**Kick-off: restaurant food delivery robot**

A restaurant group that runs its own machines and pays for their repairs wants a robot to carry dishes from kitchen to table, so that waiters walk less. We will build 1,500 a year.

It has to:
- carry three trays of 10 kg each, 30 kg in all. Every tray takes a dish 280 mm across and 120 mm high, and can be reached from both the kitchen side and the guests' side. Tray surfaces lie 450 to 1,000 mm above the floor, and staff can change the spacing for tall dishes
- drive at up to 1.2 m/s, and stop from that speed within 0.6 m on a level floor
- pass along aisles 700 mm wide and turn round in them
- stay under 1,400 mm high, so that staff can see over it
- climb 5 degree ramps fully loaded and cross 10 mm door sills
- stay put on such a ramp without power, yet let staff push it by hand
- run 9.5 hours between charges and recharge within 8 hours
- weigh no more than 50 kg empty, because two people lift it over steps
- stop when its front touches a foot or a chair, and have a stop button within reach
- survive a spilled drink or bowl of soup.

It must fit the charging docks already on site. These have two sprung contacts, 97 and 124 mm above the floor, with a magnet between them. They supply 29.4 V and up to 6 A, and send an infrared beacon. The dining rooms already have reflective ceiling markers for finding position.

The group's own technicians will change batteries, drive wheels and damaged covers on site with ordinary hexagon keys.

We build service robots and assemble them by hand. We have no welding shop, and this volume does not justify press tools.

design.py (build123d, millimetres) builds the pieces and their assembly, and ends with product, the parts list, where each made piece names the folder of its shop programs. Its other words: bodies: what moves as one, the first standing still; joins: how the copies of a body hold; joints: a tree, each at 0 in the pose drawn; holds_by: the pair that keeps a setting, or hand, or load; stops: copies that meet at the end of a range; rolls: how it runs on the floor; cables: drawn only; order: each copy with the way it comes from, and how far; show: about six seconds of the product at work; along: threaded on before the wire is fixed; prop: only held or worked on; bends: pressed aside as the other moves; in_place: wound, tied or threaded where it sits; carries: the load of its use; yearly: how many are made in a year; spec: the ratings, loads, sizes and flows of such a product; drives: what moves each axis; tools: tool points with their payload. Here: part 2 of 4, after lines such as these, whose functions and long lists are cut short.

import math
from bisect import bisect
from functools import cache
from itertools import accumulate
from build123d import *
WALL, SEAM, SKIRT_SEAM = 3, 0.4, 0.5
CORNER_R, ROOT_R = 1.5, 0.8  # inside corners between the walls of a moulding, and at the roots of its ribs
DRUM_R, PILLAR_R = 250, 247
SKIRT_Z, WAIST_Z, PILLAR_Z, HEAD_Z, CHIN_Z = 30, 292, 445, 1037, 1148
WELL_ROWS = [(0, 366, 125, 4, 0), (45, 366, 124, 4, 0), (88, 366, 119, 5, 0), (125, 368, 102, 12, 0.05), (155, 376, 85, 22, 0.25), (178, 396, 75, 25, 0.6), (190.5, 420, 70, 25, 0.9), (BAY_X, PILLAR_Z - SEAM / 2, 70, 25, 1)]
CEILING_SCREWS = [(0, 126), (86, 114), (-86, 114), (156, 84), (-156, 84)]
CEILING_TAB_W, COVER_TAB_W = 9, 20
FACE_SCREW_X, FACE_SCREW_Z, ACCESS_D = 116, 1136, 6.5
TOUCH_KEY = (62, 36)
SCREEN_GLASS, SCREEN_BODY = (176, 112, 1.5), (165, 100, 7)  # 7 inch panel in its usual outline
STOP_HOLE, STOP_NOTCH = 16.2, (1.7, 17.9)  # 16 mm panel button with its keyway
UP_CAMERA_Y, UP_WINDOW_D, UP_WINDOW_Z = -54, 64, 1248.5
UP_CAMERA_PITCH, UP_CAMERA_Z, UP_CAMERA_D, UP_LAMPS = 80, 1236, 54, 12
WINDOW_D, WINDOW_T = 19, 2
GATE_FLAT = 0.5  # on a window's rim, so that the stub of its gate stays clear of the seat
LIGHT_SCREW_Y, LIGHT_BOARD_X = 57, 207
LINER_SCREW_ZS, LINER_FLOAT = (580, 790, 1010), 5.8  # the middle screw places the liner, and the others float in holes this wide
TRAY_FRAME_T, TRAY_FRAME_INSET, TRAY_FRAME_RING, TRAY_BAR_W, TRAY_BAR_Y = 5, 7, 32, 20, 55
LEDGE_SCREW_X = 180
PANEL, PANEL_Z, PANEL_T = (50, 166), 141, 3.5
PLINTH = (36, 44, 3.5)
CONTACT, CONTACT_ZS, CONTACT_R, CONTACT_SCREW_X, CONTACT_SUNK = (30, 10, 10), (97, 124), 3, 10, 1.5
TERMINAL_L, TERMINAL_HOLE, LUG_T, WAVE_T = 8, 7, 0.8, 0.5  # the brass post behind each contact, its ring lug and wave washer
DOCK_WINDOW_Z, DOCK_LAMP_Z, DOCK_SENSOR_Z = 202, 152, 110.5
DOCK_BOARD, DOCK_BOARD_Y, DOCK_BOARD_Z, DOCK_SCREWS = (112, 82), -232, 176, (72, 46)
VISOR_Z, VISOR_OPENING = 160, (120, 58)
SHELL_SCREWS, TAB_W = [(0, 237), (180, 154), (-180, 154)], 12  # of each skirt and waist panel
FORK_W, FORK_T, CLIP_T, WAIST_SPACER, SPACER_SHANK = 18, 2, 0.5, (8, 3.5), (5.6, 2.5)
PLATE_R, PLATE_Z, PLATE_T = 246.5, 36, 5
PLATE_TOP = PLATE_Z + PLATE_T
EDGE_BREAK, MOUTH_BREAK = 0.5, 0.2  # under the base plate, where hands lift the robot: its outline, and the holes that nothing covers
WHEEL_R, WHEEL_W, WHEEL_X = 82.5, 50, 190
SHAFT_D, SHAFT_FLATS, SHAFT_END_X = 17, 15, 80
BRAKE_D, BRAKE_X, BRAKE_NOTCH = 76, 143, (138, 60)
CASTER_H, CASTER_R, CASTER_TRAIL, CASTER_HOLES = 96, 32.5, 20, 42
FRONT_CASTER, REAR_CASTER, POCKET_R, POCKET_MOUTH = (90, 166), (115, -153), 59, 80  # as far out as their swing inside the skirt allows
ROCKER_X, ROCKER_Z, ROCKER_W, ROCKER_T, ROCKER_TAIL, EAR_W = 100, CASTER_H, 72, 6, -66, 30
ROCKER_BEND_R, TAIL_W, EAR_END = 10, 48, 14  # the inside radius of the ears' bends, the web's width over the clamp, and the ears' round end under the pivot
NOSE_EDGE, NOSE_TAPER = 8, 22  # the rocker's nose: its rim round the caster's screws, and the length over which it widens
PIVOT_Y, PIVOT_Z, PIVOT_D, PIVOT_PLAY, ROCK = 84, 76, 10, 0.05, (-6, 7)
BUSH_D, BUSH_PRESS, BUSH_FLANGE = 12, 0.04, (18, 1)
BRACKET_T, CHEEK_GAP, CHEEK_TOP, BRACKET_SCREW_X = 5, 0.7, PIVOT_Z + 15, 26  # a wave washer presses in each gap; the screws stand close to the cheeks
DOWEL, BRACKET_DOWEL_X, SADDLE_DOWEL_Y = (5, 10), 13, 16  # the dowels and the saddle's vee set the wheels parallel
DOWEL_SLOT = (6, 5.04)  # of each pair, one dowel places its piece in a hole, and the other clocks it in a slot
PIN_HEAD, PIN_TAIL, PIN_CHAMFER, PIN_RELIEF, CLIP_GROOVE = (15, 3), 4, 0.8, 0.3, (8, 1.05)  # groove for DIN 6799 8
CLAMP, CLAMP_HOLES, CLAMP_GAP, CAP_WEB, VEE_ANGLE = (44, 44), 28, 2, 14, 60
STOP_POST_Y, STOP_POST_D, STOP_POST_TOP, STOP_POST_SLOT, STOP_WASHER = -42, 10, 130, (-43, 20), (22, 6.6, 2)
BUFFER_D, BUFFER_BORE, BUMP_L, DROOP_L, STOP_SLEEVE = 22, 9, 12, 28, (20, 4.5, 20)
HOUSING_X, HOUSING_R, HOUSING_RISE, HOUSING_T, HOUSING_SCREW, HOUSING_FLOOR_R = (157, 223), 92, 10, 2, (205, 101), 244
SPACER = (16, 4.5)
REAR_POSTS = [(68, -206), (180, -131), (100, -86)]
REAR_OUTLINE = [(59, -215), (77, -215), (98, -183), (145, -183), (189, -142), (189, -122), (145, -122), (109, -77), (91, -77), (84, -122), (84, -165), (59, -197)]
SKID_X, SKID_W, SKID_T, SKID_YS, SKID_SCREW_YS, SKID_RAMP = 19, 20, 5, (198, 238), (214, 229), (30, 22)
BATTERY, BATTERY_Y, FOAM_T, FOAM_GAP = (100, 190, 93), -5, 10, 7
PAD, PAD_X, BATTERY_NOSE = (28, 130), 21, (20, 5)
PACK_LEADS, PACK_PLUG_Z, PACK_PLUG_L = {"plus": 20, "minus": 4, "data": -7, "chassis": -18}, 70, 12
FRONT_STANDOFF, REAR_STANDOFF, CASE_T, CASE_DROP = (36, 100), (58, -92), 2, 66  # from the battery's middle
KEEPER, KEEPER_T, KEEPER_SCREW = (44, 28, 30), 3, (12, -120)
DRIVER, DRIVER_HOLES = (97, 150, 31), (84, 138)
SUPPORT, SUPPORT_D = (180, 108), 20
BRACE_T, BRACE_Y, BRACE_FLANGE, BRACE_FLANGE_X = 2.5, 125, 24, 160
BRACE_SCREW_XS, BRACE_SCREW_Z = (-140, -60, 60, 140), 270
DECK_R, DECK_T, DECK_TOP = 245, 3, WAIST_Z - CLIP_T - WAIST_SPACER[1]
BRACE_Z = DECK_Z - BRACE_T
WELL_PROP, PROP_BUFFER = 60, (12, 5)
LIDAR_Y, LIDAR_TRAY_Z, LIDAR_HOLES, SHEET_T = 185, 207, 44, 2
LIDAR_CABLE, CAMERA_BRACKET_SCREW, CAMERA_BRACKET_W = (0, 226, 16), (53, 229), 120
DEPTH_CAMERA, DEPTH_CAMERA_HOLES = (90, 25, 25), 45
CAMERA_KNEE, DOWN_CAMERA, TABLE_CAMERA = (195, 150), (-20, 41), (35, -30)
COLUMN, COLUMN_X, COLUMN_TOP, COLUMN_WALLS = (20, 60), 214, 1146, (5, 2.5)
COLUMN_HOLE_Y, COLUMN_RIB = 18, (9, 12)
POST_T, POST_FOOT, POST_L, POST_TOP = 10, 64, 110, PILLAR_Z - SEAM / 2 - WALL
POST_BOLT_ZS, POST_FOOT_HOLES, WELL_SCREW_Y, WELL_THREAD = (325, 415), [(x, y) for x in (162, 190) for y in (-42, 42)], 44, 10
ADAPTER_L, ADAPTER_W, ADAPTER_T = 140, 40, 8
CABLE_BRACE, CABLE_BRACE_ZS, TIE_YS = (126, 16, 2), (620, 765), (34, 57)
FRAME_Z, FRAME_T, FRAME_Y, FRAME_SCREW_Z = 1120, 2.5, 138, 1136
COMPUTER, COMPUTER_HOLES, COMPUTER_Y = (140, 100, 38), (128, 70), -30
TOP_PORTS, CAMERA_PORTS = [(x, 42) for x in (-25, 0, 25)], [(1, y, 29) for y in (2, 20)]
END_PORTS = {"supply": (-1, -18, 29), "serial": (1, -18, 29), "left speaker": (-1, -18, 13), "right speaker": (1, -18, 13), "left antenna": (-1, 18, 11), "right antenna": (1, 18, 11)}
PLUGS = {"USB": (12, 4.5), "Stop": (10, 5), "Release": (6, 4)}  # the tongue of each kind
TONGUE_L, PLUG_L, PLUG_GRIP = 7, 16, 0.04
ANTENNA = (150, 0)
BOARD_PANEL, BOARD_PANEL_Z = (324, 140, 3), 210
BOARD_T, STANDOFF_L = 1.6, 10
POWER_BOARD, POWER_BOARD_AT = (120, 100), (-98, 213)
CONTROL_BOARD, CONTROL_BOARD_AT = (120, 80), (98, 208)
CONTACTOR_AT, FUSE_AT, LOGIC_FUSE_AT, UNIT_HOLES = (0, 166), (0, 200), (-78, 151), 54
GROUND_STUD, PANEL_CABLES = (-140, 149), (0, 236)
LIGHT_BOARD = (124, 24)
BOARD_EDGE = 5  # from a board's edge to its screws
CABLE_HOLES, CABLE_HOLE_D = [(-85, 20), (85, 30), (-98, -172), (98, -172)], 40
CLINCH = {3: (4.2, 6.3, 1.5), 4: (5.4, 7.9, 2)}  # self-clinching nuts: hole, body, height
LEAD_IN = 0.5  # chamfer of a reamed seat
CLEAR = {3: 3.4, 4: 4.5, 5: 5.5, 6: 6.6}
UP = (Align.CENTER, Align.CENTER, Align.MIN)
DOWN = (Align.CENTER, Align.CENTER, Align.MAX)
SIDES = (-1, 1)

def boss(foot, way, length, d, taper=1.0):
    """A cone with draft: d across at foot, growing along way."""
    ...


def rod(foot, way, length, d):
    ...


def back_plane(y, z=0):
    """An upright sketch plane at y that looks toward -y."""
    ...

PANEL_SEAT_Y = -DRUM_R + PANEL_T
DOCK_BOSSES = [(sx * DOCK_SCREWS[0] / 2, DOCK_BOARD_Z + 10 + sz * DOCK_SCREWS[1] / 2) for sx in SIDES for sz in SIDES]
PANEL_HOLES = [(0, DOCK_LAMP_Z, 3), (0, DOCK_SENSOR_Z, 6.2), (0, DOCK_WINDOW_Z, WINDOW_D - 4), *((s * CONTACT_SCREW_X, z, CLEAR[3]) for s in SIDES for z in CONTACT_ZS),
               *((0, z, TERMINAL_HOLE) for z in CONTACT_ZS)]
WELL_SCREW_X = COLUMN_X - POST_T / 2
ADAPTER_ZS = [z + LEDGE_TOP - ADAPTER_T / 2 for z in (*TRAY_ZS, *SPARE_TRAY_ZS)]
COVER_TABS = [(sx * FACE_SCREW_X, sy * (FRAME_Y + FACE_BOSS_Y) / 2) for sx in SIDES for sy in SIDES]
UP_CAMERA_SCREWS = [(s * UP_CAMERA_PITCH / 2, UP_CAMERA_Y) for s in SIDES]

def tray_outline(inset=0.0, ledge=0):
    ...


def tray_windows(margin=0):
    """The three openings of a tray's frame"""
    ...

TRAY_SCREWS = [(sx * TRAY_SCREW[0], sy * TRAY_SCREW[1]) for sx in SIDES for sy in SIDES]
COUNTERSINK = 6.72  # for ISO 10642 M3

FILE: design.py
def plinth_hollow(grow=0.0):
    """The plinth is cored out between the contacts"""
    with BuildPart() as hollow:
        with BuildSketch(back_plane(PANEL_SEAT_Y, DOCK_SENSOR_Z)):
            RectangleRounded(CONTACT[0] + 2 * grow, CONTACT_ZS[1] - CONTACT_ZS[0] - CONTACT[1] - 5 + 2 * grow, 2)
        extrude(amount=PANEL_T + PLINTH[2] - 2.5 + grow, taper=2)
    return hollow.part


def make_charging_panel():
    with BuildPart() as panel:
        with BuildSketch(back_plane(PANEL_SEAT_Y, PANEL_Z)):
            SlotOverall(PANEL[1], PANEL[0], rotation=90)
        extrude(amount=PANEL_T + 1, taper=1)
        Cylinder(DRUM_R, WAIST_Z, align=UP, mode=Mode.INTERSECT)
        # the plinth that the contacts stand in
        with BuildSketch(back_plane(1 - DRUM_R, DOCK_SENSOR_Z)):
            RectangleRounded(*PLINTH[:2], 6)
        extrude(amount=1 + PLINTH[2], taper=2)
        fillet(panel.faces().sort_by(Axis.Y)[0].edges(), 1)
        add(plinth_hollow(), mode=Mode.SUBTRACT)
        with BuildSketch(*(back_plane(-DRUM_R + CONTACT_SUNK, z) for z in CONTACT_ZS)):
            RectangleRounded(CONTACT[0] + SEAM, CONTACT[1] + SEAM, CONTACT_R + 1)
        extrude(amount=CONTACT[2], taper=-1, mode=Mode.SUBTRACT)
        with BuildSketch(back_plane(-DRUM_R + WINDOW_T, DOCK_WINDOW_Z)):
            Circle((WINDOW_D + SEAM) / 2)
        extrude(amount=3, mode=Mode.SUBTRACT)
        add([rod((x, -DRUM_R - PLINTH[2], z), (0, 1, 0), 10, d) for x, z, d in PANEL_HOLES], mode=Mode.SUBTRACT)
    return panel.part


def pane(d):
    """A round window, with the flat for its gate toward -y."""
    with BuildPart() as window:
        Cylinder(d / 2, WINDOW_T, align=UP)
        split(bisect_by=Plane.XZ.offset(d / 2 - GATE_FLAT), keep=Keep.BOTTOM)
    return window.part


def make_round_window():
    return pane(WINDOW_D)


def make_ceiling_window():
    return pane(UP_WINDOW_D)


def make_camera_visor():
    with BuildPart() as visor:
        with BuildSketch(back_plane(-210, VISOR_Z)):
            RectangleRounded(VISOR_OPENING[0] + 10, VISOR_OPENING[1] + 12, 10)
        extrude(amount=45)
        Cylinder(DRUM_R - WALL, WAIST_Z, align=UP, mode=Mode.INTERSECT)
        Cylinder(DRUM_R - WALL - WINDOW_T, WAIST_Z, align=UP, mode=Mode.SUBTRACT)
    return visor.part


def four(x, y, about=(0, 0)):
    return [(about[0] + sx * x, about[1] + sy * y) for sx in SIDES for sy in SIDES]


def circles(points, d):
    """Holes in the sketch that is being drawn."""
    with Locations(points):
        Circle(d / 2, mode=Mode.SUBTRACT)


def flange(corner, out, way, length, t, height, tip=3, radius=None):
    """A right-angle bend with its flange; the inside radius is t unless it is given. corner: the middle of the sharp outer corner; out: from the sheet toward it; way: along the flange."""
    corner, out, way = Vector(corner), Vector(out), Vector(way)
    outer = (radius or t) + t
    centre = corner + (way - out) * outer
    root = Face.make_rect(length, t, Plane(centre - way * (outer - t / 2), x_dir=out.cross(way), z_dir=out))
    with BuildPart() as piece:
        add(Solid.revolve(root, 90, Axis(centre, out.cross(way))))
        with BuildSketch(Plane(corner + way * outer, x_dir=way, z_dir=-out)) as leg:
            Rectangle(height - outer, length, align=(Align.MIN, Align.CENTER))
            fillet(leg.vertices().group_by(Axis.X)[-1], tip)
        extrude(amount=t)
    return piece.part


def leaning_leg(y, side, angle, width, reach):
    """From the edge at y of a sheet that lies under z = 0: a bend up by that angle, and its leg."""
    hinge = Axis((0, y, SHEET_T), (side, 0, 0))
    with BuildPart() as leg:
        with BuildSketch(Plane((0, y, 0), x_dir=(0, side, 0), z_dir=(0, 0, 1))) as outline:
            Rectangle(reach, width, align=(Align.MIN, Align.CENTER))
            fillet(outline.vertices().group_by(Axis.X)[-1], 3)
        extrude(amount=-SHEET_T)
    root = Face.make_rect(width, SHEET_T, Plane((0, y, -SHEET_T / 2), x_dir=(1, 0, 0), z_dir=(0, side, 0)))
    return [Solid.revolve(root, angle, hinge), leg.part.rotate(hinge, angle)]


def tapped(at, way, d, depth):
    """A blind tapped hole: the thread, and three pitches of core hole beyond it."""
    pitch = {3: 0.5, 4: 0.7, 5: 0.8, 6: 1}[d]
    return [rod(at, way, depth, d), rod(at, way, depth + 3 * pitch, d - pitch)]


def pivot_seats(y, z, d, half):
    """A reamed bore along x through both cheeks, whose outer faces lie at half, with their lead-ins."""
    return [rod((-half, y, z), (1, 0, 0), 2 * half, d), *(boss((s * (half - LEAD_IN), y, z), (s, 0, 0), LEAD_IN, d, 45) for s in SIDES)]


def dowel_seats(points, z, way, length):
    """Reamed holes for dowel pins, with their lead-ins at z; they go up (way 1) or down (-1) from there."""
    return [cut for x, y in points for cut in (rod((x, y, z), (0, 0, way), length, DOWEL[0]), boss((x, y, z + way * LEAD_IN), (0, 0, -way), LEAD_IN, DOWEL[0], 45))]


def hole_and_slot(points, length):
    """The seats for a pair of dowels, up from z = 0: a reamed hole, and a slot that points at it."""
    hole, slot = map(Vector, points)
    with BuildPart() as seat:
        with BuildSketch(Plane(slot + (0, 0, LEAD_IN), x_dir=slot - hole, z_dir=(0, 0, 1))):
            SlotOverall(*DOWEL_SLOT)
        extrude(amount=length - LEAD_IN)
        with BuildSketch(Plane(slot, x_dir=slot - hole, z_dir=(0, 0, 1))):
            SlotOverall(*(size + 2 * LEAD_IN for size in DOWEL_SLOT))
        extrude(amount=LEAD_IN, taper=45)
    return [*dowel_seats(points[:1], 0, 1, length), seat.part]


HOUSING_SCREWS = four(*HOUSING_SCREW)
BRACKET_SCREWS = [(s * ROCKER_X + k * BRACKET_SCREW_X, PIVOT_Y) for s in SIDES for k in SIDES]
BRACKET_DOWELS, SADDLE_DOWELS = [(s * BRACKET_DOWEL_X, 0) for s in SIDES], [(0, s * SADDLE_DOWEL_Y) for s in SIDES]
PLATE_DOWELS = [(s * ROCKER_X + x, PIVOT_Y) for s in SIDES for x, _ in BRACKET_DOWELS]
SHELL_TABS = [(s * x, -s * y) for s in (1, -1) for x, y in SHELL_SCREWS]
SKID_SCREWS = [(s * SKID_X, y) for s in SIDES for y in SKID_SCREW_YS]
CASE_SCREWS = [(s * x, y) for x, y in (FRONT_STANDOFF, REAR_STANDOFF) for s in SIDES]
BATTERY_POSTS = [(x, y + BATTERY_Y) for x, y in CASE_SCREWS]
KEEPER_SCREWS = [(s * KEEPER_SCREW[0], KEEPER_SCREW[1]) for s in SIDES]
SHELF_POSTS = [(s * x, y) for s in SIDES for x, y in REAR_POSTS]
STOP_POSTS = [(s * ROCKER_X, STOP_POST_Y) for s in SIDES]
CASTER_AXES = [(s * x, y) for x, y in (REAR_CASTER, FRONT_CASTER) for s in SIDES]
SUPPORTS = four(*SUPPORT)
OPEN_MOUTHS = {6: SHELF_POSTS, 5: BRACKET_SCREWS + PLATE_DOWELS, 4: HOUSING_SCREWS + KEEPER_SCREWS}


def plate_blank():
    """The base plate before its edges are broken."""
    with BuildPart() as plate:
        with BuildSketch() as outline:
            Circle(PLATE_R)
            with GridLocations(2 * (WHEEL_X + WHEEL_W / 2), 0, 2, 1):  # open to the edge, so that a motor slides out
                RectangleRounded(2 * WHEEL_W + 10, 2 * WHEEL_R - 3, 10, mode=Mode.SUBTRACT)
            with GridLocations(2 * WHEEL_X, 0, 2, 1):  # room for the brakes
                RectangleRounded(2 * (WHEEL_X - BRAKE_NOTCH[0]), BRAKE_NOTCH[1], 8, mode=Mode.SUBTRACT)
            circles(CASTER_AXES, 2 * POCKET_R)
            with Locations([Location((x, y), math.degrees(math.atan2(y, x))) for x, y in CASTER_AXES]):  # the casters' pockets are open to the edge
                Rectangle(2 * POCKET_R, POCKET_MOUTH, align=(Align.MIN, Align.CENTER), mode=Mode.SUBTRACT)
            fillet(outline.vertices().filter_by(lambda v: math.hypot(v.X, v.Y) > PLATE_R - 1), 4)
            circles(SUPPORTS + STOP_POSTS, CLEAR[6])
            circles(BATTERY_POSTS, CLEAR[4])
            circles(SHELF_POSTS, 6)
            circles(BRACKET_SCREWS, 5)
            circles(HOUSING_SCREWS + SHELL_TABS + SKID_SCREWS + KEEPER_SCREWS, 4)
        extrude(amount=PLATE_T)
        add(dowel_seats(PLATE_DOWELS, PLATE_T, -1, PLATE_T), mode=Mode.SUBTRACT)
    return plate.part


def make_base_plate():
    with BuildPart() as plate:
        add(plate_blank())
        chamfer(plate.faces().sort_by(Axis.Z)[0].outer_wire().edges(), EDGE_BREAK)
        add([boss((x, y, MOUTH_BREAK), (0, 0, -1), MOUTH_BREAK, d, 45) for d, points in OPEN_MOUTHS.items() for x, y in points], mode=Mode.SUBTRACT)
    return plate.part


def make_skid():
    """Its top lies on z = 0, and the ramp falls toward -y from y = 0."""
    angle, length = SKID_RAMP
    hinge = Axis((0, 0, -2 * SKID_T), (1, 0, 0))
    with BuildPart() as skid:
        with BuildSketch(Plane.XY.offset(-SKID_T)) as flat:
            Rectangle(SKID_W, SKID_YS[1] - SKID_YS[0], align=(Align.CENTER, Align.MIN))
            fillet(flat.vertices().group_by(Axis.Y)[-1], 4)
            circles([(0, y - SKID_YS[0]) for y in SKID_SCREW_YS], CLEAR[4])
        extrude(amount=SKID_T)
        revolve(skid.faces().sort_by(Axis.Y)[0], hinge, angle)
        extrude(skid.faces().filter_by(GeomType.PLANE).sort_by(Axis.Y)[0], amount=length)
    return skid.part


CHEEK_X = ROCKER_W / 2 + BUSH_FLANGE[1] + CHEEK_GAP + BRACKET_T  # outer face, from the rocker's middle


def make_pivot_bracket():
    with BuildPart() as bracket:
        with BuildSketch():
            Rectangle(2 * (CHEEK_X - 2 * BRACKET_T), EAR_W)
            circles([(s * BRACKET_SCREW_X, 0) for s in SIDES], CLEAR[5])
        extrude(amount=BRACKET_T)
        add([flange((s * CHEEK_X, 0, 0), (s, 0, 0), (0, 0, 1), EAR_W, BRACKET_T, CHEEK_TOP - PLATE_TOP, 12) for s in SIDES])
        add(pivot_seats(0, PIVOT_Z - PLATE_TOP, PIVOT_D, CHEEK_X) + hole_and_slot(BRACKET_DOWELS, BRACKET_T), mode=Mode.SUBTRACT)
    return bracket.part


CLAMP_SCREWS = four(CLAMP_HOLES / 2, CLAMP_HOLES / 2)
NOSE_SCREWS = [p for s in SIDES for p in four(CASTER_HOLES / 2, CASTER_HOLES / 2, (s * (ROCKER_X - FRONT_CASTER[0]), FRONT_CASTER[1]))]


def make_rocker():
    """Its web's underside lies on z = 0, and the drive axle passes under the origin. The nose has two sets of threads for the caster, so that one rocker serves both sides."""
    waist, wide = ROCKER_W / 2 - ROCKER_T - ROCKER_BEND_R, max(x for x, _ in NOSE_SCREWS) + NOSE_EDGE
    root, tip = (FRONT_CASTER[1] + s * (CASTER_HOLES / 2 + NOSE_EDGE) for s in SIDES)
    edge = [(TAIL_W / 2, ROCKER_TAIL), (TAIL_W / 2, CLAMP[1] / 2), (waist, PIVOT_Y - EAR_W), (waist, root - NOSE_TAPER), (wide, root), (wide, tip)]
    with BuildPart() as rocker:
        with BuildSketch() as web:
            Polygon(*edge, *((-x, y) for x, y in edge[::-1]), align=None)
            fillet(web.vertices(), 10)
            with Locations((0, STOP_POST_SLOT[0])):
                SlotOverall(STOP_POST_SLOT[1], STOP_POST_D + 2, rotation=90, mode=Mode.SUBTRACT)
            circles(NOSE_SCREWS, 5)
            circles(CLAMP_SCREWS, CLEAR[6])
        extrude(amount=ROCKER_T)
        add([flange((s * ROCKER_W / 2, PIVOT_Y, ROCKER_T), (s, 0, 0), (0, 0, -1), EAR_W, ROCKER_T, ROCKER_Z + ROCKER_T - PIVOT_Z + EAR_END, EAR_END, ROCKER_BEND_R) for s in SIDES])
        add(pivot_seats(PIVOT_Y, PIVOT_Z - ROCKER_Z, BUSH_D, ROCKER_W / 2) + dowel_seats(SADDLE_DOWELS, 0, 1, ROCKER_T), mode=Mode.SUBTRACT)
    return rocker.part


PIN_GRIP = 2 * CHEEK_X + 0.8


def make_pivot_pin():
    """The head bears on z = 0."""
    with BuildPart() as pin:
        Cylinder(PIN_HEAD[0] / 2, PIN_HEAD[1], align=DOWN)
        Cylinder((PIVOT_D - PIVOT_PLAY) / 2, PIN_GRIP + PIN_TAIL, align=UP)
        ends = pin.edges().filter_by(GeomType.CIRCLE).sort_by(Axis.Z)
        chamfer([ends[0], ends[-1]], PIN_CHAMFER)
        with BuildSketch():
            Circle(PIVOT_D)
            Circle((PIVOT_D - PIVOT_PLAY) / 2 - PIN_RELIEF, mode=Mode.SUBTRACT)
        extrude(amount=1, mode=Mode.SUBTRACT)
        with BuildSketch(Plane.XY.offset(PIN_GRIP)):
            Circle(PIVOT_D)
            Circle(CLIP_GROOVE[0] / 2, mode=Mode.SUBTRACT)
        extrude(amount=CLIP_GROOVE[1], mode=Mode.SUBTRACT)
    return pin.part


SADDLE_H, CAP_H = ROCKER_Z - WHEEL_R - CLAMP_GAP, CAP_WEB + SHAFT_FLATS / 2


def clamp_half(height, floor, widths, hole):
    """Its back lies on z = 0. The groove for the motor's shaft has these widths at its floor and at its mouth."""
    with BuildPart() as half:
        with BuildSketch(Plane.YZ) as section:
            Rectangle(CLAMP[1], height, align=(Align.CENTER, Align.MIN))
            Polygon((-widths[0] / 2, floor), (widths[0] / 2, floor), (widths[1] / 2, height), (-widths[1] / 2, height), align=None, mode=Mode.SUBTRACT)
            fillet(section.vertices(), 1)
        extrude(amount=CLAMP[0] / 2, both=True)
        add([rod((x, y, 0), (0, 0, 1), height, hole) for x, y in CLAMP_SCREWS], mode=Mode.SUBTRACT)
    return half.part


def make_clamp_saddle():
    """Its vee bears on the round flanks of the shaft, clear of the upper flat."""
    lean, depths = math.radians(VEE_ANGLE / 2), (SHAFT_FLATS / 2 + 0.5, CLAMP_GAP)
    widths = [(SHAFT_D - 2 * depth * math.sin(lean)) / math.cos(lean) for depth in depths]
    with BuildPart() as saddle:
        add(clamp_half(SADDLE_H, ROCKER_Z - WHEEL_R - depths[0], widths, CLEAR[6]))
        add(hole_and_slot(SADDLE_DOWELS, SADDLE_H), mode=Mode.SUBTRACT)
    return saddle.part


def make_clamp_cap():
    """The floor of its groove presses on the shaft's lower flat, and takes the motor's torque."""
    return clamp_half(CAP_H, CAP_WEB, [SHAFT_D + 0.4] * 2, 6)


POST_THREAD = 16


def pillar_rod(d, length):
    """A round post with an M6 thread in each end."""
    with BuildPart() as post:
        Cylinder(d / 2, length, align=UP)
        chamfer(post.edges().filter_by(GeomType.CIRCLE), 0.5)
        add(tapped((0, 0, 0), (0, 0, 1), 6, POST_THREAD) + tapped((0, 0, length), (0, 0, -1), 6, POST_THREAD), mode=Mode.SUBTRACT)
    return post.part


def make_stop_post():
    return pillar_rod(STOP_POST_D, STOP_POST_TOP - PLATE_TOP)


def make_support_post():
    return pillar_rod(SUPPORT_D, BRACE_Z - PLATE_TOP)


def sleeve(outside, bore, length):
    with BuildPart() as tube:
        with BuildSketch():
            Circle(outside / 2)
            Circle(bore / 2, mode=Mode.SUBTRACT)
        extrude(amount=length)
    return tube.part


def make_bump_stop():
    return sleeve(BUFFER_D, BUFFER_BORE, BUMP_L)


def make_droop_stop():
    return sleeve(BUFFER_D, BUFFER_BORE, DROOP_L)


def make_stop_sleeve():
    d, wall, length = STOP_SLEEVE
    return sleeve(d, d - 2 * wall, length)


def make_shelf_spacer():
    return sleeve(SPACER[0], SPACER[0] - 2 * SPACER[1], CASTER_H - PLATE_TOP)


def make_rear_shelf():
    """The right one; turned over, it is the left."""
    with BuildPart() as shelf:
        with BuildSketch() as outline:
            Polygon(*REAR_OUTLINE, align=None)
            fillet(outline.vertices(), 8)
            circles(REAR_POSTS, CLEAR[6])
            circles(four(CASTER_HOLES / 2, CASTER_HOLES / 2, REAR_CASTER), 5)
        extrude(amount=PLATE_T)
    return shelf.part


def housing_body(depth, below=0):
    """The wheel housing as a solid, that much under its outer face; it stands on z = 0, round the wheel's middle."""
    centre, lean = WHEEL_R + HOUSING_RISE - PLATE_TOP, math.tan(math.radians(1.5))
    half, long = (HOUSING_X[1] - HOUSING_X[0]) / 2 - depth, HOUSING_R - depth
    with BuildPart() as body:
        with BuildSketch(Plane.YZ):
            with BuildLine():
                Polyline((long - centre * lean, centre), (long + below * lean, -below), (-long - below * lean, -below), (-long + centre * lean, centre))
                TangentArc((long - centre * lean, centre), (-long + centre * lean, centre), tangent=(-lean, 1))
            make_face()
        extrude(amount=50, both=True)
        with BuildSketch(Plane.XZ):
            with Locations((0, -below)):
                Trapezoid(2 * (half + below * lean * 2 / 3), 200, 89, align=(Align.CENTER, Align.MIN))
        extrude(amount=150, both=True, mode=Mode.INTERSECT)
        sides = body.faces().filter_by(GeomType.PLANE).sort_by(Axis.X)
        fillet([e for f in (sides[0], sides[-1]) for e in f.edges().sort_by(Axis.Z)[1:]], 5 - depth)
    return body.part


def shaft_way(length):
    """The opening for the motor's shaft and brake in the wheel housing's inner wall."""
    with BuildPart() as opening:
        with BuildSketch(Plane.YZ.offset(-WHEEL_W / 2)) as way:
            with Locations((0, -1)):
                Trapezoid(BRAKE_D + 20, BRAKE_D + 20, 87, align=(Align.CENTER, Align.MIN))
            fillet(way.vertices().group_by(Axis.Y)[-1], 34)
        extrude(amount=-length)
    return opening.part


def make_wheel_housing():
    body = housing_body(0)
    with BuildPart() as housing:
        add(body)
        with BuildSketch() as floor:  # it closes the slot in the base plate
            with Locations((HOUSING_SCREW[0] - WHEEL_X - 8, 0)):
                Rectangle(60, 2 * HOUSING_SCREW[1] + 16, align=(Align.MIN, Align.CENTER))
            with Locations((-WHEEL_X, 0)):
                Circle(HOUSING_FLOOR_R, mode=Mode.INTERSECT)
            fillet(floor.vertices().filter_by(lambda v: abs(v.Y) > 1), 4)
            circles([(HOUSING_SCREW[0] - WHEEL_X, s * HOUSING_SCREW[1]) for s in SIDES], CLEAR[4])
        extrude(amount=WALL)
        fillet(housing.edges().filter_by_position(Axis.Z, WALL - 0.1, WALL + 0.1).filter_by(lambda e: body.distance_to(e @ 0.5) < 0.01), CORNER_R)
        add(housing_body(HOUSING_T, 1), mode=Mode.SUBTRACT)
        add(shaft_way(15), mode=Mode.SUBTRACT)
    return housing.part


CASE_Z = PLATE_TOP + BATTERY[2] + FOAM_GAP
DRIVER_SCREWS = four(DRIVER_HOLES[0] / 2, DRIVER_HOLES[1] / 2)


def make_battery_housing():
    outer = BATTERY[0] / 2 + 0.5 + CASE_T
    with BuildPart() as case:
        with BuildSketch():
            with Locations((0, (FRONT_STANDOFF[1] + REAR_STANDOFF[1]) / 2)):
                RectangleRounded(2 * (outer - 2 * CASE_T), FRONT_STANDOFF[1] - REAR_STANDOFF[1] + 16, 6)
            with Locations((0, REAR_STANDOFF[1])):  # ears, so that the rear standoffs stand beside the battery's way out
                RectangleRounded(2 * REAR_STANDOFF[0] + 16, 16, 6)
            circles(CASE_SCREWS, CLEAR[4])
            circles(DRIVER_SCREWS, CLINCH[4][0])
        extrude(amount=CASE_T)
        add([flange((s * outer, 0, CASE_T), (s, 0, 0), (0, 0, -1), BATTERY[1] - 30, CASE_T, CASE_DROP, 6) for s in SIDES])
    return case.part


def make_battery_pad():
    """Drawn free; the battery slides in under it, nose first, and squeezes it by 3 mm."""
    with BuildPart() as pad:
        with BuildSketch():
            RectangleRounded(*PAD, 6)
        extrude(amount=FOAM_T)
    return pad.part


def make_battery_keeper():
    """It stands on z = 0, behind the battery."""
    (width, length, height), face = KEEPER, BATTERY_Y - BATTERY[1] / 2
    with BuildPart() as keeper:
        with BuildSketch() as foot:
            with Locations((0, face - 2 * KEEPER_T)):
                Rectangle(width, length - 2 * KEEPER_T, align=(Align.CENTER, Align.MAX))
            fillet(foot.vertices().group_by(Axis.Y)[0], 3)
            circles(KEEPER_SCREWS, CLEAR[4])
        extrude(amount=KEEPER_T)
        add(flange((0, face, 0), (0, 1, 0), (0, 0, 1), width, KEEPER_T, height))
    return keeper.part


POST_FEET = [(s * x, y) for s in SIDES for x, y in POST_FOOT_HOLES]


def make_cross_brace():
    flat = BRACE_Y - 2 * BRACE_T
    with BuildPart() as brace:
        with BuildSketch() as outline:
            Rectangle(2 * DECK_R, 2 * flat)
            Circle(DECK_R - 4, mode=Mode.INTERSECT)
            fillet(outline.vertices(), 6)
            RectangleRounded(2 * (COLUMN_X - POST_FOOT - 8), 2 * flat - 40, 12, mode=Mode.SUBTRACT)
            circles(SUPPORTS + POST_FEET, CLEAR[6])
        extrude(amount=BRACE_T)
        add([flange((0, s * BRACE_Y, BRACE_T), (0, s, 0), (0, 0, -1), 2 * BRACE_FLANGE_X, BRACE_T, BRACE_FLANGE) for s in SIDES])
        add([rod((x, s * BRACE_Y, BRACE_SCREW_Z - BRACE_Z), (0, -s, 0), BRACE_T, CLINCH[4][0]) for s in SIDES for x in BRACE_SCREW_XS], mode=Mode.SUBTRACT)
    return brace.part


def board_screws(size, at=(0, 0)):
    return four(size[0] / 2 - BOARD_EDGE, size[1] / 2 - BOARD_EDGE, at)


BOARD_SCREWS = board_screws(POWER_BOARD, POWER_BOARD_AT) + board_screws(CONTROL_BOARD, CONTROL_BOARD_AT)
UNIT_SCREWS = [(x + s * UNIT_HOLES / 2, y) for x, y in (CONTACTOR_AT, FUSE_AT, LOGIC_FUSE_AT) for s in SIDES]


def make_board_panel():
    """Drawn flat, with y for the height above the floor."""
    with BuildPart() as panel:
        with BuildSketch():
            with Locations((0, BOARD_PANEL_Z)):
                RectangleRounded(*BOARD_PANEL[:2], 6)
            circles([PANEL_CABLES], CABLE_HOLE_D)
            circles([(x, BRACE_SCREW_Z) for x in BRACE_SCREW_XS], CLEAR[4])
            circles([*UNIT_SCREWS, GROUND_STUD], CLINCH[4][0])
            circles(BOARD_SCREWS, CLINCH[3][0])
        extrude(amount=BOARD_PANEL[2])
    return panel.part


WELL_PROPS = four(WELL_PROP, WELL_PROP)
PROP_L = WELL_ROWS[0][1] - WALL - PROP_BUFFER[1] - DECK_TOP


def make_deck():
    with BuildPart() as deck:
        with BuildSketch():
            Circle(DECK_R)
            circles(CABLE_HOLES, CABLE_HOLE_D)
            circles(SUPPORTS + POST_FEET, CLEAR[6])
            circles(SHELL_TABS, SPACER_SHANK[0])
            circles(WELL_PROPS, CLEAR[4])
        extrude(amount=DECK_T)
    return deck.part


LIDAR_SCREWS = four(LIDAR_HOLES / 2, LIDAR_HOLES / 2, (0, LIDAR_Y))
CAMERA_BRACKET_SCREWS = [(s * CAMERA_BRACKET_SCREW[0], CAMERA_BRACKET_SCREW[1]) for s in SIDES]
KNEE_PLANES = [Plane((0, *CAMERA_KNEE), x_dir=(-1, 0, 0), z_dir=(0, math.cos(math.radians(tilt)), math.sin(math.radians(tilt)))) for tilt, _ in (DOWN_CAMERA, TABLE_CAMERA)]
CAMERA_SEATS = [knee.shift_origin(knee.from_local_coords((0, along, 0))) for knee, (_, along) in zip(KNEE_PLANES, (DOWN_CAMERA, TABLE_CAMERA))]
DEPTH_CAMERA_SCREWS = [(seat.from_local_coords((s * DEPTH_CAMERA_HOLES / 2, 0, -SHEET_T)), -seat.z_dir) for seat in CAMERA_SEATS for s in SIDES]


def make_lidar_tray():
    """Floor and back wall of the lidar's slot."""
    with BuildPart() as tray:
        with BuildSketch() as outline:
            with Locations((0, BRACE_Y + 2 * SHEET_T)):
                Rectangle(400, 200, align=(Align.CENTER, Align.MIN))
            Circle(DECK_R, mode=Mode.INTERSECT)
            circles(LIDAR_SCREWS, CLEAR[3])
            circles(CAMERA_BRACKET_SCREWS, CLINCH[4][0])
        extrude(amount=SHEET_T)
        add(flange((0, BRACE_Y, 0), (0, -1, 0), (0, 0, 1), 400, SHEET_T, BRACE_Z - LIDAR_TRAY_Z))
        holes = [(x, BRACE_SCREW_Z, CLEAR[4]) for x in BRACE_SCREW_XS] + [LIDAR_CABLE]
        add([rod((x, BRACE_Y, z - LIDAR_TRAY_Z), (0, 1, 0), SHEET_T, d) for x, z, d in holes], mode=Mode.SUBTRACT)
    return tray.part

def make_camera_bracket():
    """The seat of the upper camera lies on z = 0, and the knee on the x axis. Below is the lower camera's leg, above the foot that hangs under the lidar tray."""
    down, knee, foot = math.radians(-DOWN_CAMERA[0]), TABLE_CAMERA[0] - DOWN_CAMERA[0], 90 + DOWN_CAMERA[0]
    length = (LIDAR_TRAY_Z - SHEET_T - CAMERA_KNEE[1]) / math.cos(down)
    start, short = (SHEET_T * math.tan(math.radians(angle / 2)) for angle in (knee, foot))
    reach = CAMERA_BRACKET_SCREW[1] + 7 - CAMERA_KNEE[0] - length * math.sin(down) - short
    holes = [rod(at, -way, SHEET_T, CLEAR[3]) for at, way in DEPTH_CAMERA_SCREWS] + [rod((x, y, LIDAR_TRAY_Z), (0, 0, -1), SHEET_T, CLEAR[4]) for x, y in CAMERA_BRACKET_SCREWS]
    with BuildPart() as bracket:
        with BuildSketch():
            with Locations((0, start)):
                Rectangle(CAMERA_BRACKET_W, length - short - start, align=(Align.CENTER, Align.MIN))
        extrude(amount=-SHEET_T)
        add(leaning_leg(start, -1, knee, CAMERA_BRACKET_W, DEPTH_CAMERA[1] / 2 - TABLE_CAMERA[1]) + leaning_leg(length - short, 1, foot, CAMERA_BRACKET_W, reach))
        add([KNEE_PLANES[0].to_local_coords(hole) for hole in holes], mode=Mode.SUBTRACT)
    return bracket.part


# ---- Columns and what they carry: hidden by the shells ----
def make_column_post():
    """The right one, with its foot on z = 0."""
    height, inner = POST_TOP - DECK_TOP, COLUMN_X - POST_T
    with BuildPart() as post:
        with BuildSketch(Plane.XZ) as section:
            Polygon((COLUMN_X - POST_FOOT, 0), (COLUMN_X, 0), (COLUMN_X, height), (inner, height), (inner, POST_T), (COLUMN_X - POST_FOOT, POST_T), align=None)
            root = section.vertices().sort_by_distance((inner, POST_T, 0))[0]
            fillet([v for v in section.vertices() if v != root], 1)
            fillet(section.vertices().sort_by_distance((inner, POST_T, 0))[0], 8)
        extrude(amount=POST_L / 2, both=True)
        holes = [rod((x, y, 0), (0, 0, 1), POST_T, 6) for x, y in POST_FOOT_HOLES]
        holes += [rod((inner, s * COLUMN_HOLE_Y, z - DECK_TOP), (1, 0, 0), POST_T, CLEAR[6]) for s in SIDES for z in POST_BOLT_ZS]
        holes += [h for s in SIDES for h in tapped((WELL_SCREW_X, s * WELL_SCREW_Y, height), (0, 0, -1), 4, WELL_THREAD)]
        add(holes, mode=Mode.SUBTRACT)
    return post.part


LEDGE_SCREWS = four(LEDGE_SCREW_X, TRAY_BAR_Y)
COLUMN_THREADS = [(z, 6) for z in POST_BOLT_ZS] + [(z, 5) for z in (*CABLE_BRACE_ZS, FRAME_SCREW_Z)] + [(z, 4) for z in ADAPTER_ZS]


def make_column():
    """It stands on z = 0; the thick wall, which faces the bay, lies on x = 0."""
    thick, thin = COLUMN_WALLS
    with BuildPart() as column:
        with BuildSketch() as section:
            Rectangle(*COLUMN, align=(Align.MIN, Align.CENTER))
            with Locations((thick, 0)):
                Rectangle(COLUMN[0] - thick - thin, COLUMN[1] - 2 * thin, align=(Align.MIN, Align.CENTER), mode=Mode.SUBTRACT)
            with GridLocations(0, 2 * COLUMN_HOLE_Y, 1, 2):  # ribs that take the threads
                Rectangle(*COLUMN_RIB, align=(Align.MIN, Align.CENTER))
            fillet(section.vertices(), 1.5)
        extrude(amount=COLUMN_TOP - DECK_TOP)
        holes = [rod((0, s * COLUMN_HOLE_Y, z - DECK_TOP), (1, 0, 0), COLUMN_RIB[0], d) for s in SIDES for z, d in COLUMN_THREADS]
        add(holes + [rod((0, 0, z - DECK_TOP), (1, 0, 0), COLUMN[0], d) for z, d in zip(LINER_SCREW_ZS, (LINER_FLOAT, CLEAR[4], LINER_FLOAT))], mode=Mode.SUBTRACT)
    return column.part


def make_tray_adapter():
    """The right one; its top lies on z = 0. It goes through the liner's slot and is screwed to the column from the bay, so a tray is moved with every shell in place."""
    with BuildPart() as adapter:
        with Locations((COLUMN_X, 0, 0)):
            Box(ADAPTER_W, ADAPTER_L, ADAPTER_T, align=(Align.MAX, Align.CENTER, Align.MAX))
        add([rod((LEDGE_SCREW_X, s * TRAY_BAR_Y, 0), (0, 0, -1), ADAPTER_T, 3) for s in SIDES], mode=Mode.SUBTRACT)
        add([rod((COLUMN_X, s * COLUMN_HOLE_Y, -ADAPTER_T / 2), (-1, 0, 0), ADAPTER_W, CLEAR[4]) for s in SIDES], mode=Mode.SUBTRACT)
    return adapter.part


def make_tray_frame():
    with BuildPart() as frame:
        with BuildSketch() as outline:
            add(tray_outline(TRAY_FRAME_INSET))
            add(tray_windows(), mode=Mode.SUBTRACT)
            fillet(outline.vertices().filter_by(lambda v: abs(abs(v.Y) - TRAY_BAR_Y) < TRAY_BAR_W), 8)
            circles(TRAY_SCREWS, 3)
        extrude(amount=TRAY_FRAME_T)
        with Locations([(x, y, TRAY_FRAME_T) for x, y in LEDGE_SCREWS]):
            CounterSinkHole(CLEAR[3] / 2, COUNTERSINK / 2, counter_sink_angle=90)
    return frame.part


def make_cable_brace():
    with BuildPart() as brace:
        with BuildSketch():
            RectangleRounded(*CABLE_BRACE[:2], 3)
            circles([(s * COLUMN_HOLE_Y, 0) for s in SIDES], CLEAR[5])
            with Locations([(s * x, 0) for s in SIDES for x in TIE_YS]):
                SlotOverall(8, 3, rotation=90, mode=Mode.SUBTRACT)
        extrude(amount=CABLE_BRACE[2])
    return brace.part


FRAME_TABS = [(s * x, -s * y) for s in (1, -1) for x, y in CEILING_SCREWS]
COMPUTER_SCREWS = four(COMPUTER_HOLES[0] / 2, COMPUTER_HOLES[1] / 2, (0, COMPUTER_Y))
ANTENNAS = [(s * ANTENNA[0], ANTENNA[1]) for s in SIDES]


def make_head_frame():
    x, y = COLUMN_X - 2 * FRAME_T, FRAME_Y - 2 * FRAME_T
    with BuildPart() as frame:
        with BuildSketch() as outline:
            quarter = [(x, 36), (170, 95), (134, y)]
            half = quarter + [(-a, b) for a, b in quarter[::-1]]
            Polygon(*half, *((-a, -b) for a, b in half), align=None)
            fillet(outline.vertices(), 5)
            with Locations((0, 66)):  # air rises through here
                RectangleRounded(200, 60, 12, mode=Mode.SUBTRACT)
            with Locations([(a, b + math.copysign(25, b)) for a, b in FRAME_TABS]):  # room for the roots of the shells' tabs
                RectangleRounded(CEILING_TAB_W + 3, 40, 1.5, mode=Mode.SUBTRACT)
            circles(FRAME_TABS, CLINCH[3][0])
            circles(COMPUTER_SCREWS, CLINCH[4][0])
            circles(ANTENNAS, CLEAR[6])
        extrude(amount=FRAME_T)
        add([flange((s * COLUMN_X, 0, 0), (s, 0, 0), (0, 0, 1), COLUMN[1], FRAME_T, COLUMN_TOP - FRAME_Z) for s in SIDES])
        add([flange((a, math.copysign(FRAME_Y, b), 0), (0, math.copysign(1, b), 0), (0, 0, 1), COVER_TAB_W + 10, FRAME_T, FACE_SCREW_Z + 7 - FRAME_Z) for a, b in COVER_TABS])
        holes = [rod((a, b, FRAME_SCREW_Z - FRAME_Z), (-math.copysign(1, a), 0, 0), FRAME_T, CLEAR[5]) for a, b in four(COLUMN_X, COLUMN_HOLE_Y)]
        add(holes + [rod((a, b, FACE_SCREW_Z - FRAME_Z), (0, -math.copysign(1, b), 0), FRAME_T, CLINCH[3][0]) for a, b in four(FACE_SCREW_X, FRAME_Y)], mode=Mode.SUBTRACT)
    return frame.part


CONTACT_THREAD = 6.5


def make_charging_contact():
    """Its back lies on z = 0."""
    with BuildPart() as contact:
        with BuildSketch():
            RectangleRounded(CONTACT[0], CONTACT[1], CONTACT_R + 1)
        extrude(amount=CONTACT[2])
        fillet(contact.edges().group_by(Axis.Z)[-1], CONTACT_R)
        add([h for k in (-1, 0, 1) for h in tapped((k * CONTACT_SCREW_X, 0, 0), (0, 0, 1), 3, CONTACT_THREAD)], mode=Mode.SUBTRACT)  # the middle thread takes the terminal post
    return contact.part


BOARD_HOLE, BOARD_CORNER = 3.2, 2
DOCK_BOARD_HOLES = [(x, z - DOCK_BOARD_Z) for x, z in DOCK_BOSSES]
LIGHT_BOARD_HOLES = [(s * LIGHT_SCREW_Y, 0) for s in SIDES]


def bare_board(size, holes):
    with BuildPart() as board:
        with BuildSketch():
            RectangleRounded(*size, BOARD_CORNER)
            circles(holes, BOARD_HOLE)
        extrude(amount=BOARD_T)
    return board.part


def make_power_board():
    return bare_board(POWER_BOARD, board_screws(POWER_BOARD))


def make_control_board():
    return bare_board(CONTROL_BOARD, board_screws(CONTROL_BOARD))


def make_dock_board():
    return bare_board(DOCK_BOARD, DOCK_BOARD_HOLES)


def make_light_board():
    return bare_board(LIGHT_BOARD, LIGHT_BOARD_HOLES)


def turned(*corners):
    """A round body about z, from its half section (r, z)."""
    with BuildPart() as body:
        with BuildSketch(Plane.XZ):
            Polygon(*corners, align=None)
        revolve(axis=Axis.Z)
    return body.part


# 6.5 inch servo hub motor: axis z, the wheel's middle at the origin, the shaft toward -z
STATOR_R, STATOR_W, STATOR_SLOTS, MAGNETS, MAGNET_T, RIM_R, AIR_GAP = 52, 24, 27, 30, 3, 66, 0.5
HUB_BEARING, HUB_BEARING_ZS = (SHAFT_D, 24.4, 40, 12), (-26, 12)  # 6203: bore, inner ring, outside, width
DRUM_BORE = STATOR_R + AIR_GAP + MAGNET_T


def make_hub_stator():
    end, shoulder = SHAFT_END_X - WHEEL_X, ROCKER_X + CLAMP[0] / 2 - WHEEL_X
    with BuildPart() as stator:
        add(turned((4, end), (SHAFT_D / 2, end), (SHAFT_D / 2, -14), (11, -14), (11, -3), (32, -3), (32, -STATOR_W / 2), (STATOR_R, -STATOR_W / 2), (STATOR_R, STATOR_W / 2), (32, STATOR_W / 2),
                   (32, 3), (11, 3), (11, 12), (SHAFT_D / 2, 12), (SHAFT_D / 2, 24), (0, 24), (0, end + 4), (4, end + 4)))
        with BuildSketch():
            with PolarLocations(STATOR_R - 5, STATOR_SLOTS):
                Rectangle(14, 4)
        extrude(amount=STATOR_W / 2, both=True, mode=Mode.SUBTRACT)
        with Locations([(s * (SHAFT_FLATS / 2 + 5), 0, end) for s in SIDES]):
            Box(10, 20, shoulder - end, align=UP, mode=Mode.SUBTRACT)
    return stator.part


def make_hub_encoder():
    return sleeve(56, 22, 3)


def make_hub_rotor():
    return turned((0, 28), (0, 25), (20, 25), (20, 12), (24, 12), (24, 19), (DRUM_BORE, 17), (DRUM_BORE, -18), (RIM_R, -18), (RIM_R, 21), (58, 21), (24, 25), (22, 28))


def make_hub_cover():
    return turned((10, -28), (22, -28), (24, -24), (58, -21), (RIM_R, -21), (RIM_R, -18), (24, -18), (24, -14), (20, -14), (20, -26), (15, -26), (15, -27), (10, -27))


def make_hub_brake():
    """Its coil and springs sit on the shaft; without current they clamp the disc."""
    return turned((SHAFT_D / 2, BRAKE_X - WHEEL_X), (BRAKE_D / 2, BRAKE_X - WHEEL_X), (BRAKE_D / 2, -30.7), (SHAFT_D / 2, -30.7))


def make_hub_brake_disc():
    return turned((11, -30.5), (BRAKE_D / 2 - 2, -30.5), (BRAKE_D / 2 - 2, -28), (11, -28))


def make_hub_magnets():
    with BuildPart() as ring:
        add(sleeve(2 * DRUM_BORE, 2 * (STATOR_R + AIR_GAP), STATOR_W).translate((0, 0, -STATOR_W / 2)))
        with PolarLocations(STATOR_R + AIR_GAP, MAGNETS):
            Box(4, 1, STATOR_W, mode=Mode.SUBTRACT)
    return ring.part


def make_hub_inner_ring():
    return sleeve(HUB_BEARING[1], HUB_BEARING[0], HUB_BEARING[3])


def make_hub_outer_ring():
    return sleeve(HUB_BEARING[2], HUB_BEARING[1] + 0.1, HUB_BEARING[3])


def make_hub_tyre():
    with BuildPart() as tyre:
        with BuildSketch(Plane.XZ) as section:
            with Locations((RIM_R, 0)):
                Rectangle(WHEEL_R - RIM_R, WHEEL_W, align=(Align.MIN, Align.CENTER))
            fillet(section.vertices().group_by(Axis.X)[-1], 9)
            with Locations([(WHEEL_R, z) for z in (-11, -4, 4, 11)]):
                Rectangle(4, 2, mode=Mode.SUBTRACT)
        revolve(axis=Axis.Z)
    return tyre.part


# Swivel caster: its wheel stands on z = 0 and trails toward -y
CASTER_PLATE_T, CASTER_RACE_Z, CASTER_W = 3, CASTER_H - 11, 22


def make_caster_plate():
    with BuildPart() as plate:
        with BuildSketch(Plane.XY.offset(CASTER_H)):
            RectangleRounded(CASTER_HOLES + 14, CASTER_HOLES + 14, 6)
            circles(four(CASTER_HOLES / 2, CASTER_HOLES / 2), CLEAR[5])
        extrude(amount=-CASTER_PLATE_T)
        add(turned((0, CASTER_H - 1), (20, CASTER_H - 1), (20, CASTER_RACE_Z), (6, CASTER_RACE_Z), (6, CASTER_RACE_Z - 6.2), (11, CASTER_RACE_Z - 6.2), (11, CASTER_RACE_Z - 9), (0, CASTER_RACE_Z - 9)))
    return plate.part


def make_caster_fork():
    top = CASTER_RACE_Z - 0.05
    with BuildPart() as fork:
        with BuildSketch(Plane.YZ) as side:
            Polygon((-CASTER_TRAIL - 9, CASTER_R - 8), (-CASTER_TRAIL + 6, CASTER_R - 8), (15, top - 14), (15, top - 2), (-24, top - 2), align=None)
            fillet(side.vertices().group_by(Axis.Y)[0], 6)
        extrude(amount=CASTER_W / 2 + 4, both=True)
        with Locations((0, 0, top - 6)):
            Box(CASTER_W + 3, 100, 80, align=DOWN, mode=Mode.SUBTRACT)
        add([rod((0, 0, top - 6), (0, 0, 1), 6, 40), rod((-CASTER_W / 2 - 4.5, -CASTER_TRAIL, CASTER_R), (1, 0, 0), CASTER_W + 9, 8)])
        add(rod((0, 0, top - 6), (0, 0, 1), 6, 12.1), mode=Mode.SUBTRACT)
    return fork.part


def make_caster_wheel():
    with BuildPart() as wheel:
        Cylinder(CASTER_R, CASTER_W)
        fillet(wheel.edges().filter_by(GeomType.CIRCLE), 5)
        Cylinder(9, CASTER_W + 2.8)
        Hole(4.04)
    return wheel.part


def make_pivot_bush():
    """Flanged plain bush 10 x 12 x 7; the flange lies on z = 0."""
    r = (BUSH_D + BUSH_PRESS) / 2
    return turned((PIVOT_D / 2, -ROCKER_T), (r, -ROCKER_T), (r, 0), (BUSH_FLANGE[0] / 2, 0), (BUSH_FLANGE[0] / 2, BUSH_FLANGE[1]), (PIVOT_D / 2, BUSH_FLANGE[1]))


def make_dowel():
    r, length = DOWEL[0] / 2, DOWEL[1]
    return turned((0, 0), (r - 0.5, 0), (r, 0.5), (r, length - 0.5), (r - 0.5, length), (0, length))


def make_pin_clip():
    with BuildPart() as clip:
        with BuildSketch():
            Circle(8)
            Circle(CLIP_GROOVE[0] / 2, mode=Mode.SUBTRACT)
            Rectangle(10, 6.5, align=(Align.MIN, Align.CENTER), mode=Mode.SUBTRACT)
        extrude(amount=1)
    return clip.part


def make_clinch_nut(d):
    """Self-clinching nut: its body stands on z = 0, and its shank goes into the sheet."""
    hole, body, high = CLINCH[d]
    return turned((d / 2, -0.9), (hole / 2, -0.9), (hole / 2, 0), (body / 2, 0), (body / 2, high), (d / 2, high))


def make_battery():
    with BuildPart() as pack:
        Box(*BATTERY, align=UP)
        fillet(pack.edges().filter_by(Axis.Y), 5)
        (run, drop), front, top = BATTERY_NOSE, BATTERY[1] / 2, BATTERY[2]
        with BuildSketch(Plane.YZ):  # sloped nose
            Polygon((front - run, top), (front, top - drop), (front, top), align=None)
        extrude(amount=BATTERY[0], both=True, mode=Mode.SUBTRACT)
        with Locations((0, -front, PACK_PLUG_Z)):  # power and data plugs, with a boot for each lead
            Box(48, 12, 12)
        add([rod((x, -front, PACK_PLUG_Z), (0, -1, 0), PACK_PLUG_L, 7) for x in PACK_LEADS.values()])
        with BuildSketch(Plane.XY.offset(48)):  # pull strap
            with Locations((0, -BATTERY[1] / 2)):
                RectangleRounded(84, 30, 12)
                RectangleRounded(81, 27, 10.5, mode=Mode.SUBTRACT)
        extrude(amount=8, both=True)
    return pack.part


def hexagon(across, bore, height):
    with BuildPart() as nut:
        with BuildSketch():
            RegularPolygon(across / 2, 6, major_radius=False)
            Circle(bore / 2, mode=Mode.SUBTRACT)
        extrude(amount=height)
    return nut.part


def make_battery_standoff():
    return hexagon(7, 4, CASE_Z - PLATE_TOP)


def make_waist_spacer():
    (d, height), (shank, length), bore = WAIST_SPACER, SPACER_SHANK, 4.2
    return turned((bore / 2, -length), (shank / 2, -length), (shank / 2, 0), (d / 2, 0), (d / 2, height), (bore / 2, height))


def make_waist_nut():
    """Clip nut for a tab that lies on z = 0; its bend looks toward +y."""
    with BuildPart() as nut:
        with BuildSketch(Plane.YZ):
            with Locations((0, WALL / 2)):
                SlotCenterToCenter(10, WALL + 2 * CLIP_T)
                SlotCenterToCenter(10, WALL, mode=Mode.SUBTRACT)
            with Locations((-5, 0)):
                Rectangle(5, 20, align=(Align.MAX, Align.CENTER), mode=Mode.SUBTRACT)
        extrude(amount=TAB_W / 2 - 0.5, both=True)
        add(rod((0, 0, WALL), (0, 0, 1), 3.5, 6))
        add([rod((0, 0, WALL), (0, 0, 1), 3.5, 4), rod((0, 0, 0), (0, 0, -1), CLIP_T, CLEAR[4])], mode=Mode.SUBTRACT)
    return nut.part


def make_terminal_post():
    """Its shoulder lies on z = 0, and its stud points down."""
    with BuildPart() as post:
        add([hexagon(5, 3, TERMINAL_L), rod((0, 0, -5), (0, 0, 1), 7, 3)])
    return post.part


def make_ring_lug():
    """Its barrel points along -x."""
    with BuildPart() as lug:
        with BuildSketch():
            Circle(3.5)
            Rectangle(7, 3.5, align=(Align.MAX, Align.CENTER))
            Circle(1.6, mode=Mode.SUBTRACT)
        extrude(amount=LUG_T)
        add(rod((-6, 0, 1.8), (-1, 0, 0), 7, 3.8))
    return lug.part


def make_plug(kind):
    """The moulded plug of a lead; its shoulder lies on z = 0, and its tongue points down."""
    width, thick = PLUGS[kind]
    with BuildPart() as plug:
        with BuildSketch():
            RectangleRounded(width + 3, thick + 3, 2)
        extrude(amount=PLUG_L)
        Box(width, thick, TONGUE_L, align=DOWN)
    return plug.part


def socket_for(kind, at, way):
    """The opening that takes a plug whose shoulder lies at that point and which looks along way."""
    width, thick = PLUGS[kind]
    mouth = Plane(at, x_dir=(1, 0, 0) if way[2] else (0, 1, 0), z_dir=way)
    return Solid.extrude(Face.make_rect(width, thick - PLUG_GRIP, mouth), Vector(way) * -(TONGUE_L + 0.5))


def make_well_buffer():
    """Rubber buffer with an M4 stud; its plate lies on z = 0."""
    r, high = PROP_BUFFER[0] / 2, PROP_BUFFER[1]
    return turned((0, -6), (2, -6), (2, 0), (r, 0), (r, high - 1), (r - 1, high), (0, high))


def make_cable_tie():
    """Closed through two slots of a cable brace, whose face toward the bay lies on x = 0."""
    span = TIE_YS[1] - TIE_YS[0]
    with BuildPart() as tie:
        with BuildSketch():
            with Locations((9, 0)):
                RectangleRounded(20, span + 1, 1.4)
                RectangleRounded(18, span - 1, 0.4, mode=Mode.SUBTRACT)
        extrude(amount=1.8, both=True)
        Box(4, 5, 5, align=(Align.MAX, Align.CENTER, Align.CENTER))
    return tie.part


def flanged_unit(foot, body, holes, d):
    """A case on a foot plate 3 thick, with its fixing holes."""
    with BuildPart() as unit:
        with BuildSketch():
            RectangleRounded(*foot, 3)
            circles(holes, CLEAR[d])
        extrude(amount=3)
        with BuildSketch():
            RectangleRounded(*body[:2], 3)
        extrude(amount=body[2])
    return unit.part


def make_motor_driver():
    with BuildPart() as driver:
        add(flanged_unit(DRIVER[:2], (DRIVER[0] - 1, DRIVER[1] - 26, DRIVER[2]), DRIVER_SCREWS, 4))
        with Locations((0, 0, DRIVER[2])), GridLocations(7, 0, 7, 1):  # cooling fins
            Box(4, DRIVER[1], 6, align=DOWN, mode=Mode.SUBTRACT)
        with Locations([(s * 37, y, DRIVER[2]) for s in SIDES for y in (-35, 20)]):  # plug-in terminals
            Box(12, 40, 8, align=UP)
    return driver.part


def make_contactor():
    with BuildPart() as contactor:
        add(flanged_unit((UNIT_HOLES + 12, 24), (40, 38, 36), [(s * UNIT_HOLES / 2, 0) for s in SIDES], 4))
        with Locations([(s * 10, -19, 24) for s in SIDES]):
            Box(10, 8, 10)
    return contactor.part


def make_fuse_holder():
    return flanged_unit((UNIT_HOLES + 12, 20), (42, 22, 30), [(s * UNIT_HOLES / 2, 0) for s in SIDES], 4)


PORT_X = COMPUTER[0] / 2 - 13  # the computer's end faces
USB_PORTS = [((x, y, COMPUTER[2]), (0, 0, 1)) for x, y in TOP_PORTS] + [((s * PORT_X, y, z), (s, 0, 0)) for s, y, z in CAMERA_PORTS]


def make_computer():
    with BuildPart() as computer:
        add(flanged_unit(COMPUTER[:2], (COMPUTER[0] - 26, COMPUTER[1] - 1, COMPUTER[2]), four(COMPUTER_HOLES[0] / 2, COMPUTER_HOLES[1] / 2), 4))
        with Locations((0, 0, COMPUTER[2])), GridLocations(8, 0, 11, 1):  # cooling fins
            Box(5, COMPUTER[1] - 30, 10, align=DOWN, mode=Mode.SUBTRACT)
        add([socket_for("USB", at, way) for at, way in USB_PORTS], mode=Mode.SUBTRACT)
        with Locations([(s * PORT_X, y, z) for s, y, z in END_PORTS.values()]):  # the other sockets, with their plugs in
            Box(16, 10, 8)
    return computer.part


def make_lidar():
    with BuildPart() as lidar:
        with BuildSketch():
            RectangleRounded(56, 56, 6)
        extrude(amount=20)
        Cylinder(26, 41, align=UP)
        chamfer(lidar.edges().sort_by(Axis.Z)[-1], 3)
        add([rod((x, y, 0), (0, 0, 1), 8, 3) for x, y in four(LIDAR_HOLES / 2, LIDAR_HOLES / 2)], mode=Mode.SUBTRACT)
    return lidar.part


def make_depth_camera():
    """It looks along z from its back on z = 0."""
    with BuildPart() as camera:
        with BuildSketch():
            SlotOverall(*DEPTH_CAMERA[:2])
        extrude(amount=DEPTH_CAMERA[2])
        add([rod((x, 0, DEPTH_CAMERA[2] - 1), (0, 0, 1), 1, 9) for x in (-30, -12, 20, 33)] + [rod((s * DEPTH_CAMERA_HOLES / 2, 0, 0), (0, 0, 1), 6, 3) for s in SIDES], mode=Mode.SUBTRACT)
    return camera.part


def make_ceiling_camera():
    with BuildPart() as camera:
        with BuildSketch():
            Circle(UP_CAMERA_D / 2)
            SlotOverall(UP_CAMERA_PITCH + 9, 9)
            circles([(x, 0) for x, _ in UP_CAMERA_SCREWS], BOARD_HOLE)
        extrude(amount=-BOARD_T)
        Cylinder(7, UP_WINDOW_Z - UP_CAMERA_Z - 0.5, align=UP)
        with PolarLocations(UP_CAMERA_D / 2 - 7, UP_LAMPS):  # infrared lamps that light the ceiling's markers
            Cylinder(2.5, 8, align=UP)
    return camera.part


def make_touch_screen():
    """Its glass lies flush with z = 0."""
    with BuildPart() as screen:
        with BuildSketch():
            RectangleRounded(*SCREEN_GLASS[:2], 4)
        extrude(amount=-SCREEN_GLASS[2])
        with BuildSketch():
            RectangleRounded(*SCREEN_BODY[:2], 2)
        extrude(amount=-SCREEN_GLASS[2] - SCREEN_BODY[2])
    return screen.part


def make_touch_key():
    with BuildPart() as key:
        with BuildSketch():
            SlotOverall(*TOUCH_KEY)
        extrude(amount=3.5)
        fillet(key.edges().group_by(Axis.Z)[-1], 2)
    return key.part


STOP_TRAVEL, STOP_L, RELEASE_L = 4, 30, 22


def make_stop_switch():
    with BuildPart() as switch:
        add(turned((0, -STOP_L), (7.5, -STOP_L), (7.5, -14), (8, -14), (8, 0), (11, 0), (11, 4), (4.05, 4), (4.05, -4), (5.5, -4), (5.5, -10.2), (0, -10.2)))
        with Locations((0, -8.5, 0)):  # lug for the keyway
            Box(STOP_NOTCH[0] - 0.3, 2, 2, align=DOWN)
        add(socket_for("Stop", (0, 0, -STOP_L), (0, 0, -1)), mode=Mode.SUBTRACT)
    return switch.part


def make_stop_knob():
    return turned((0, -6), (5.4, -6), (5.4, -4.05), (4, -4.05), (4, 4 + STOP_TRAVEL), (12.5, 4 + STOP_TRAVEL), (12.5, 14), (10, 17), (0, 18))


def make_release_button():
    with BuildPart() as button:
        add(turned((0, -RELEASE_L), (5.4, -RELEASE_L), (5.4, -12), (6, -12), (6, 0), (7.5, 0), (7, 1.5), (4.5, 1.5), (4.5, 2.5), (0, 2.5)))
        add(socket_for("Release", (0, 0, -RELEASE_L), (0, 0, -1)), mode=Mode.SUBTRACT)
    return button.part
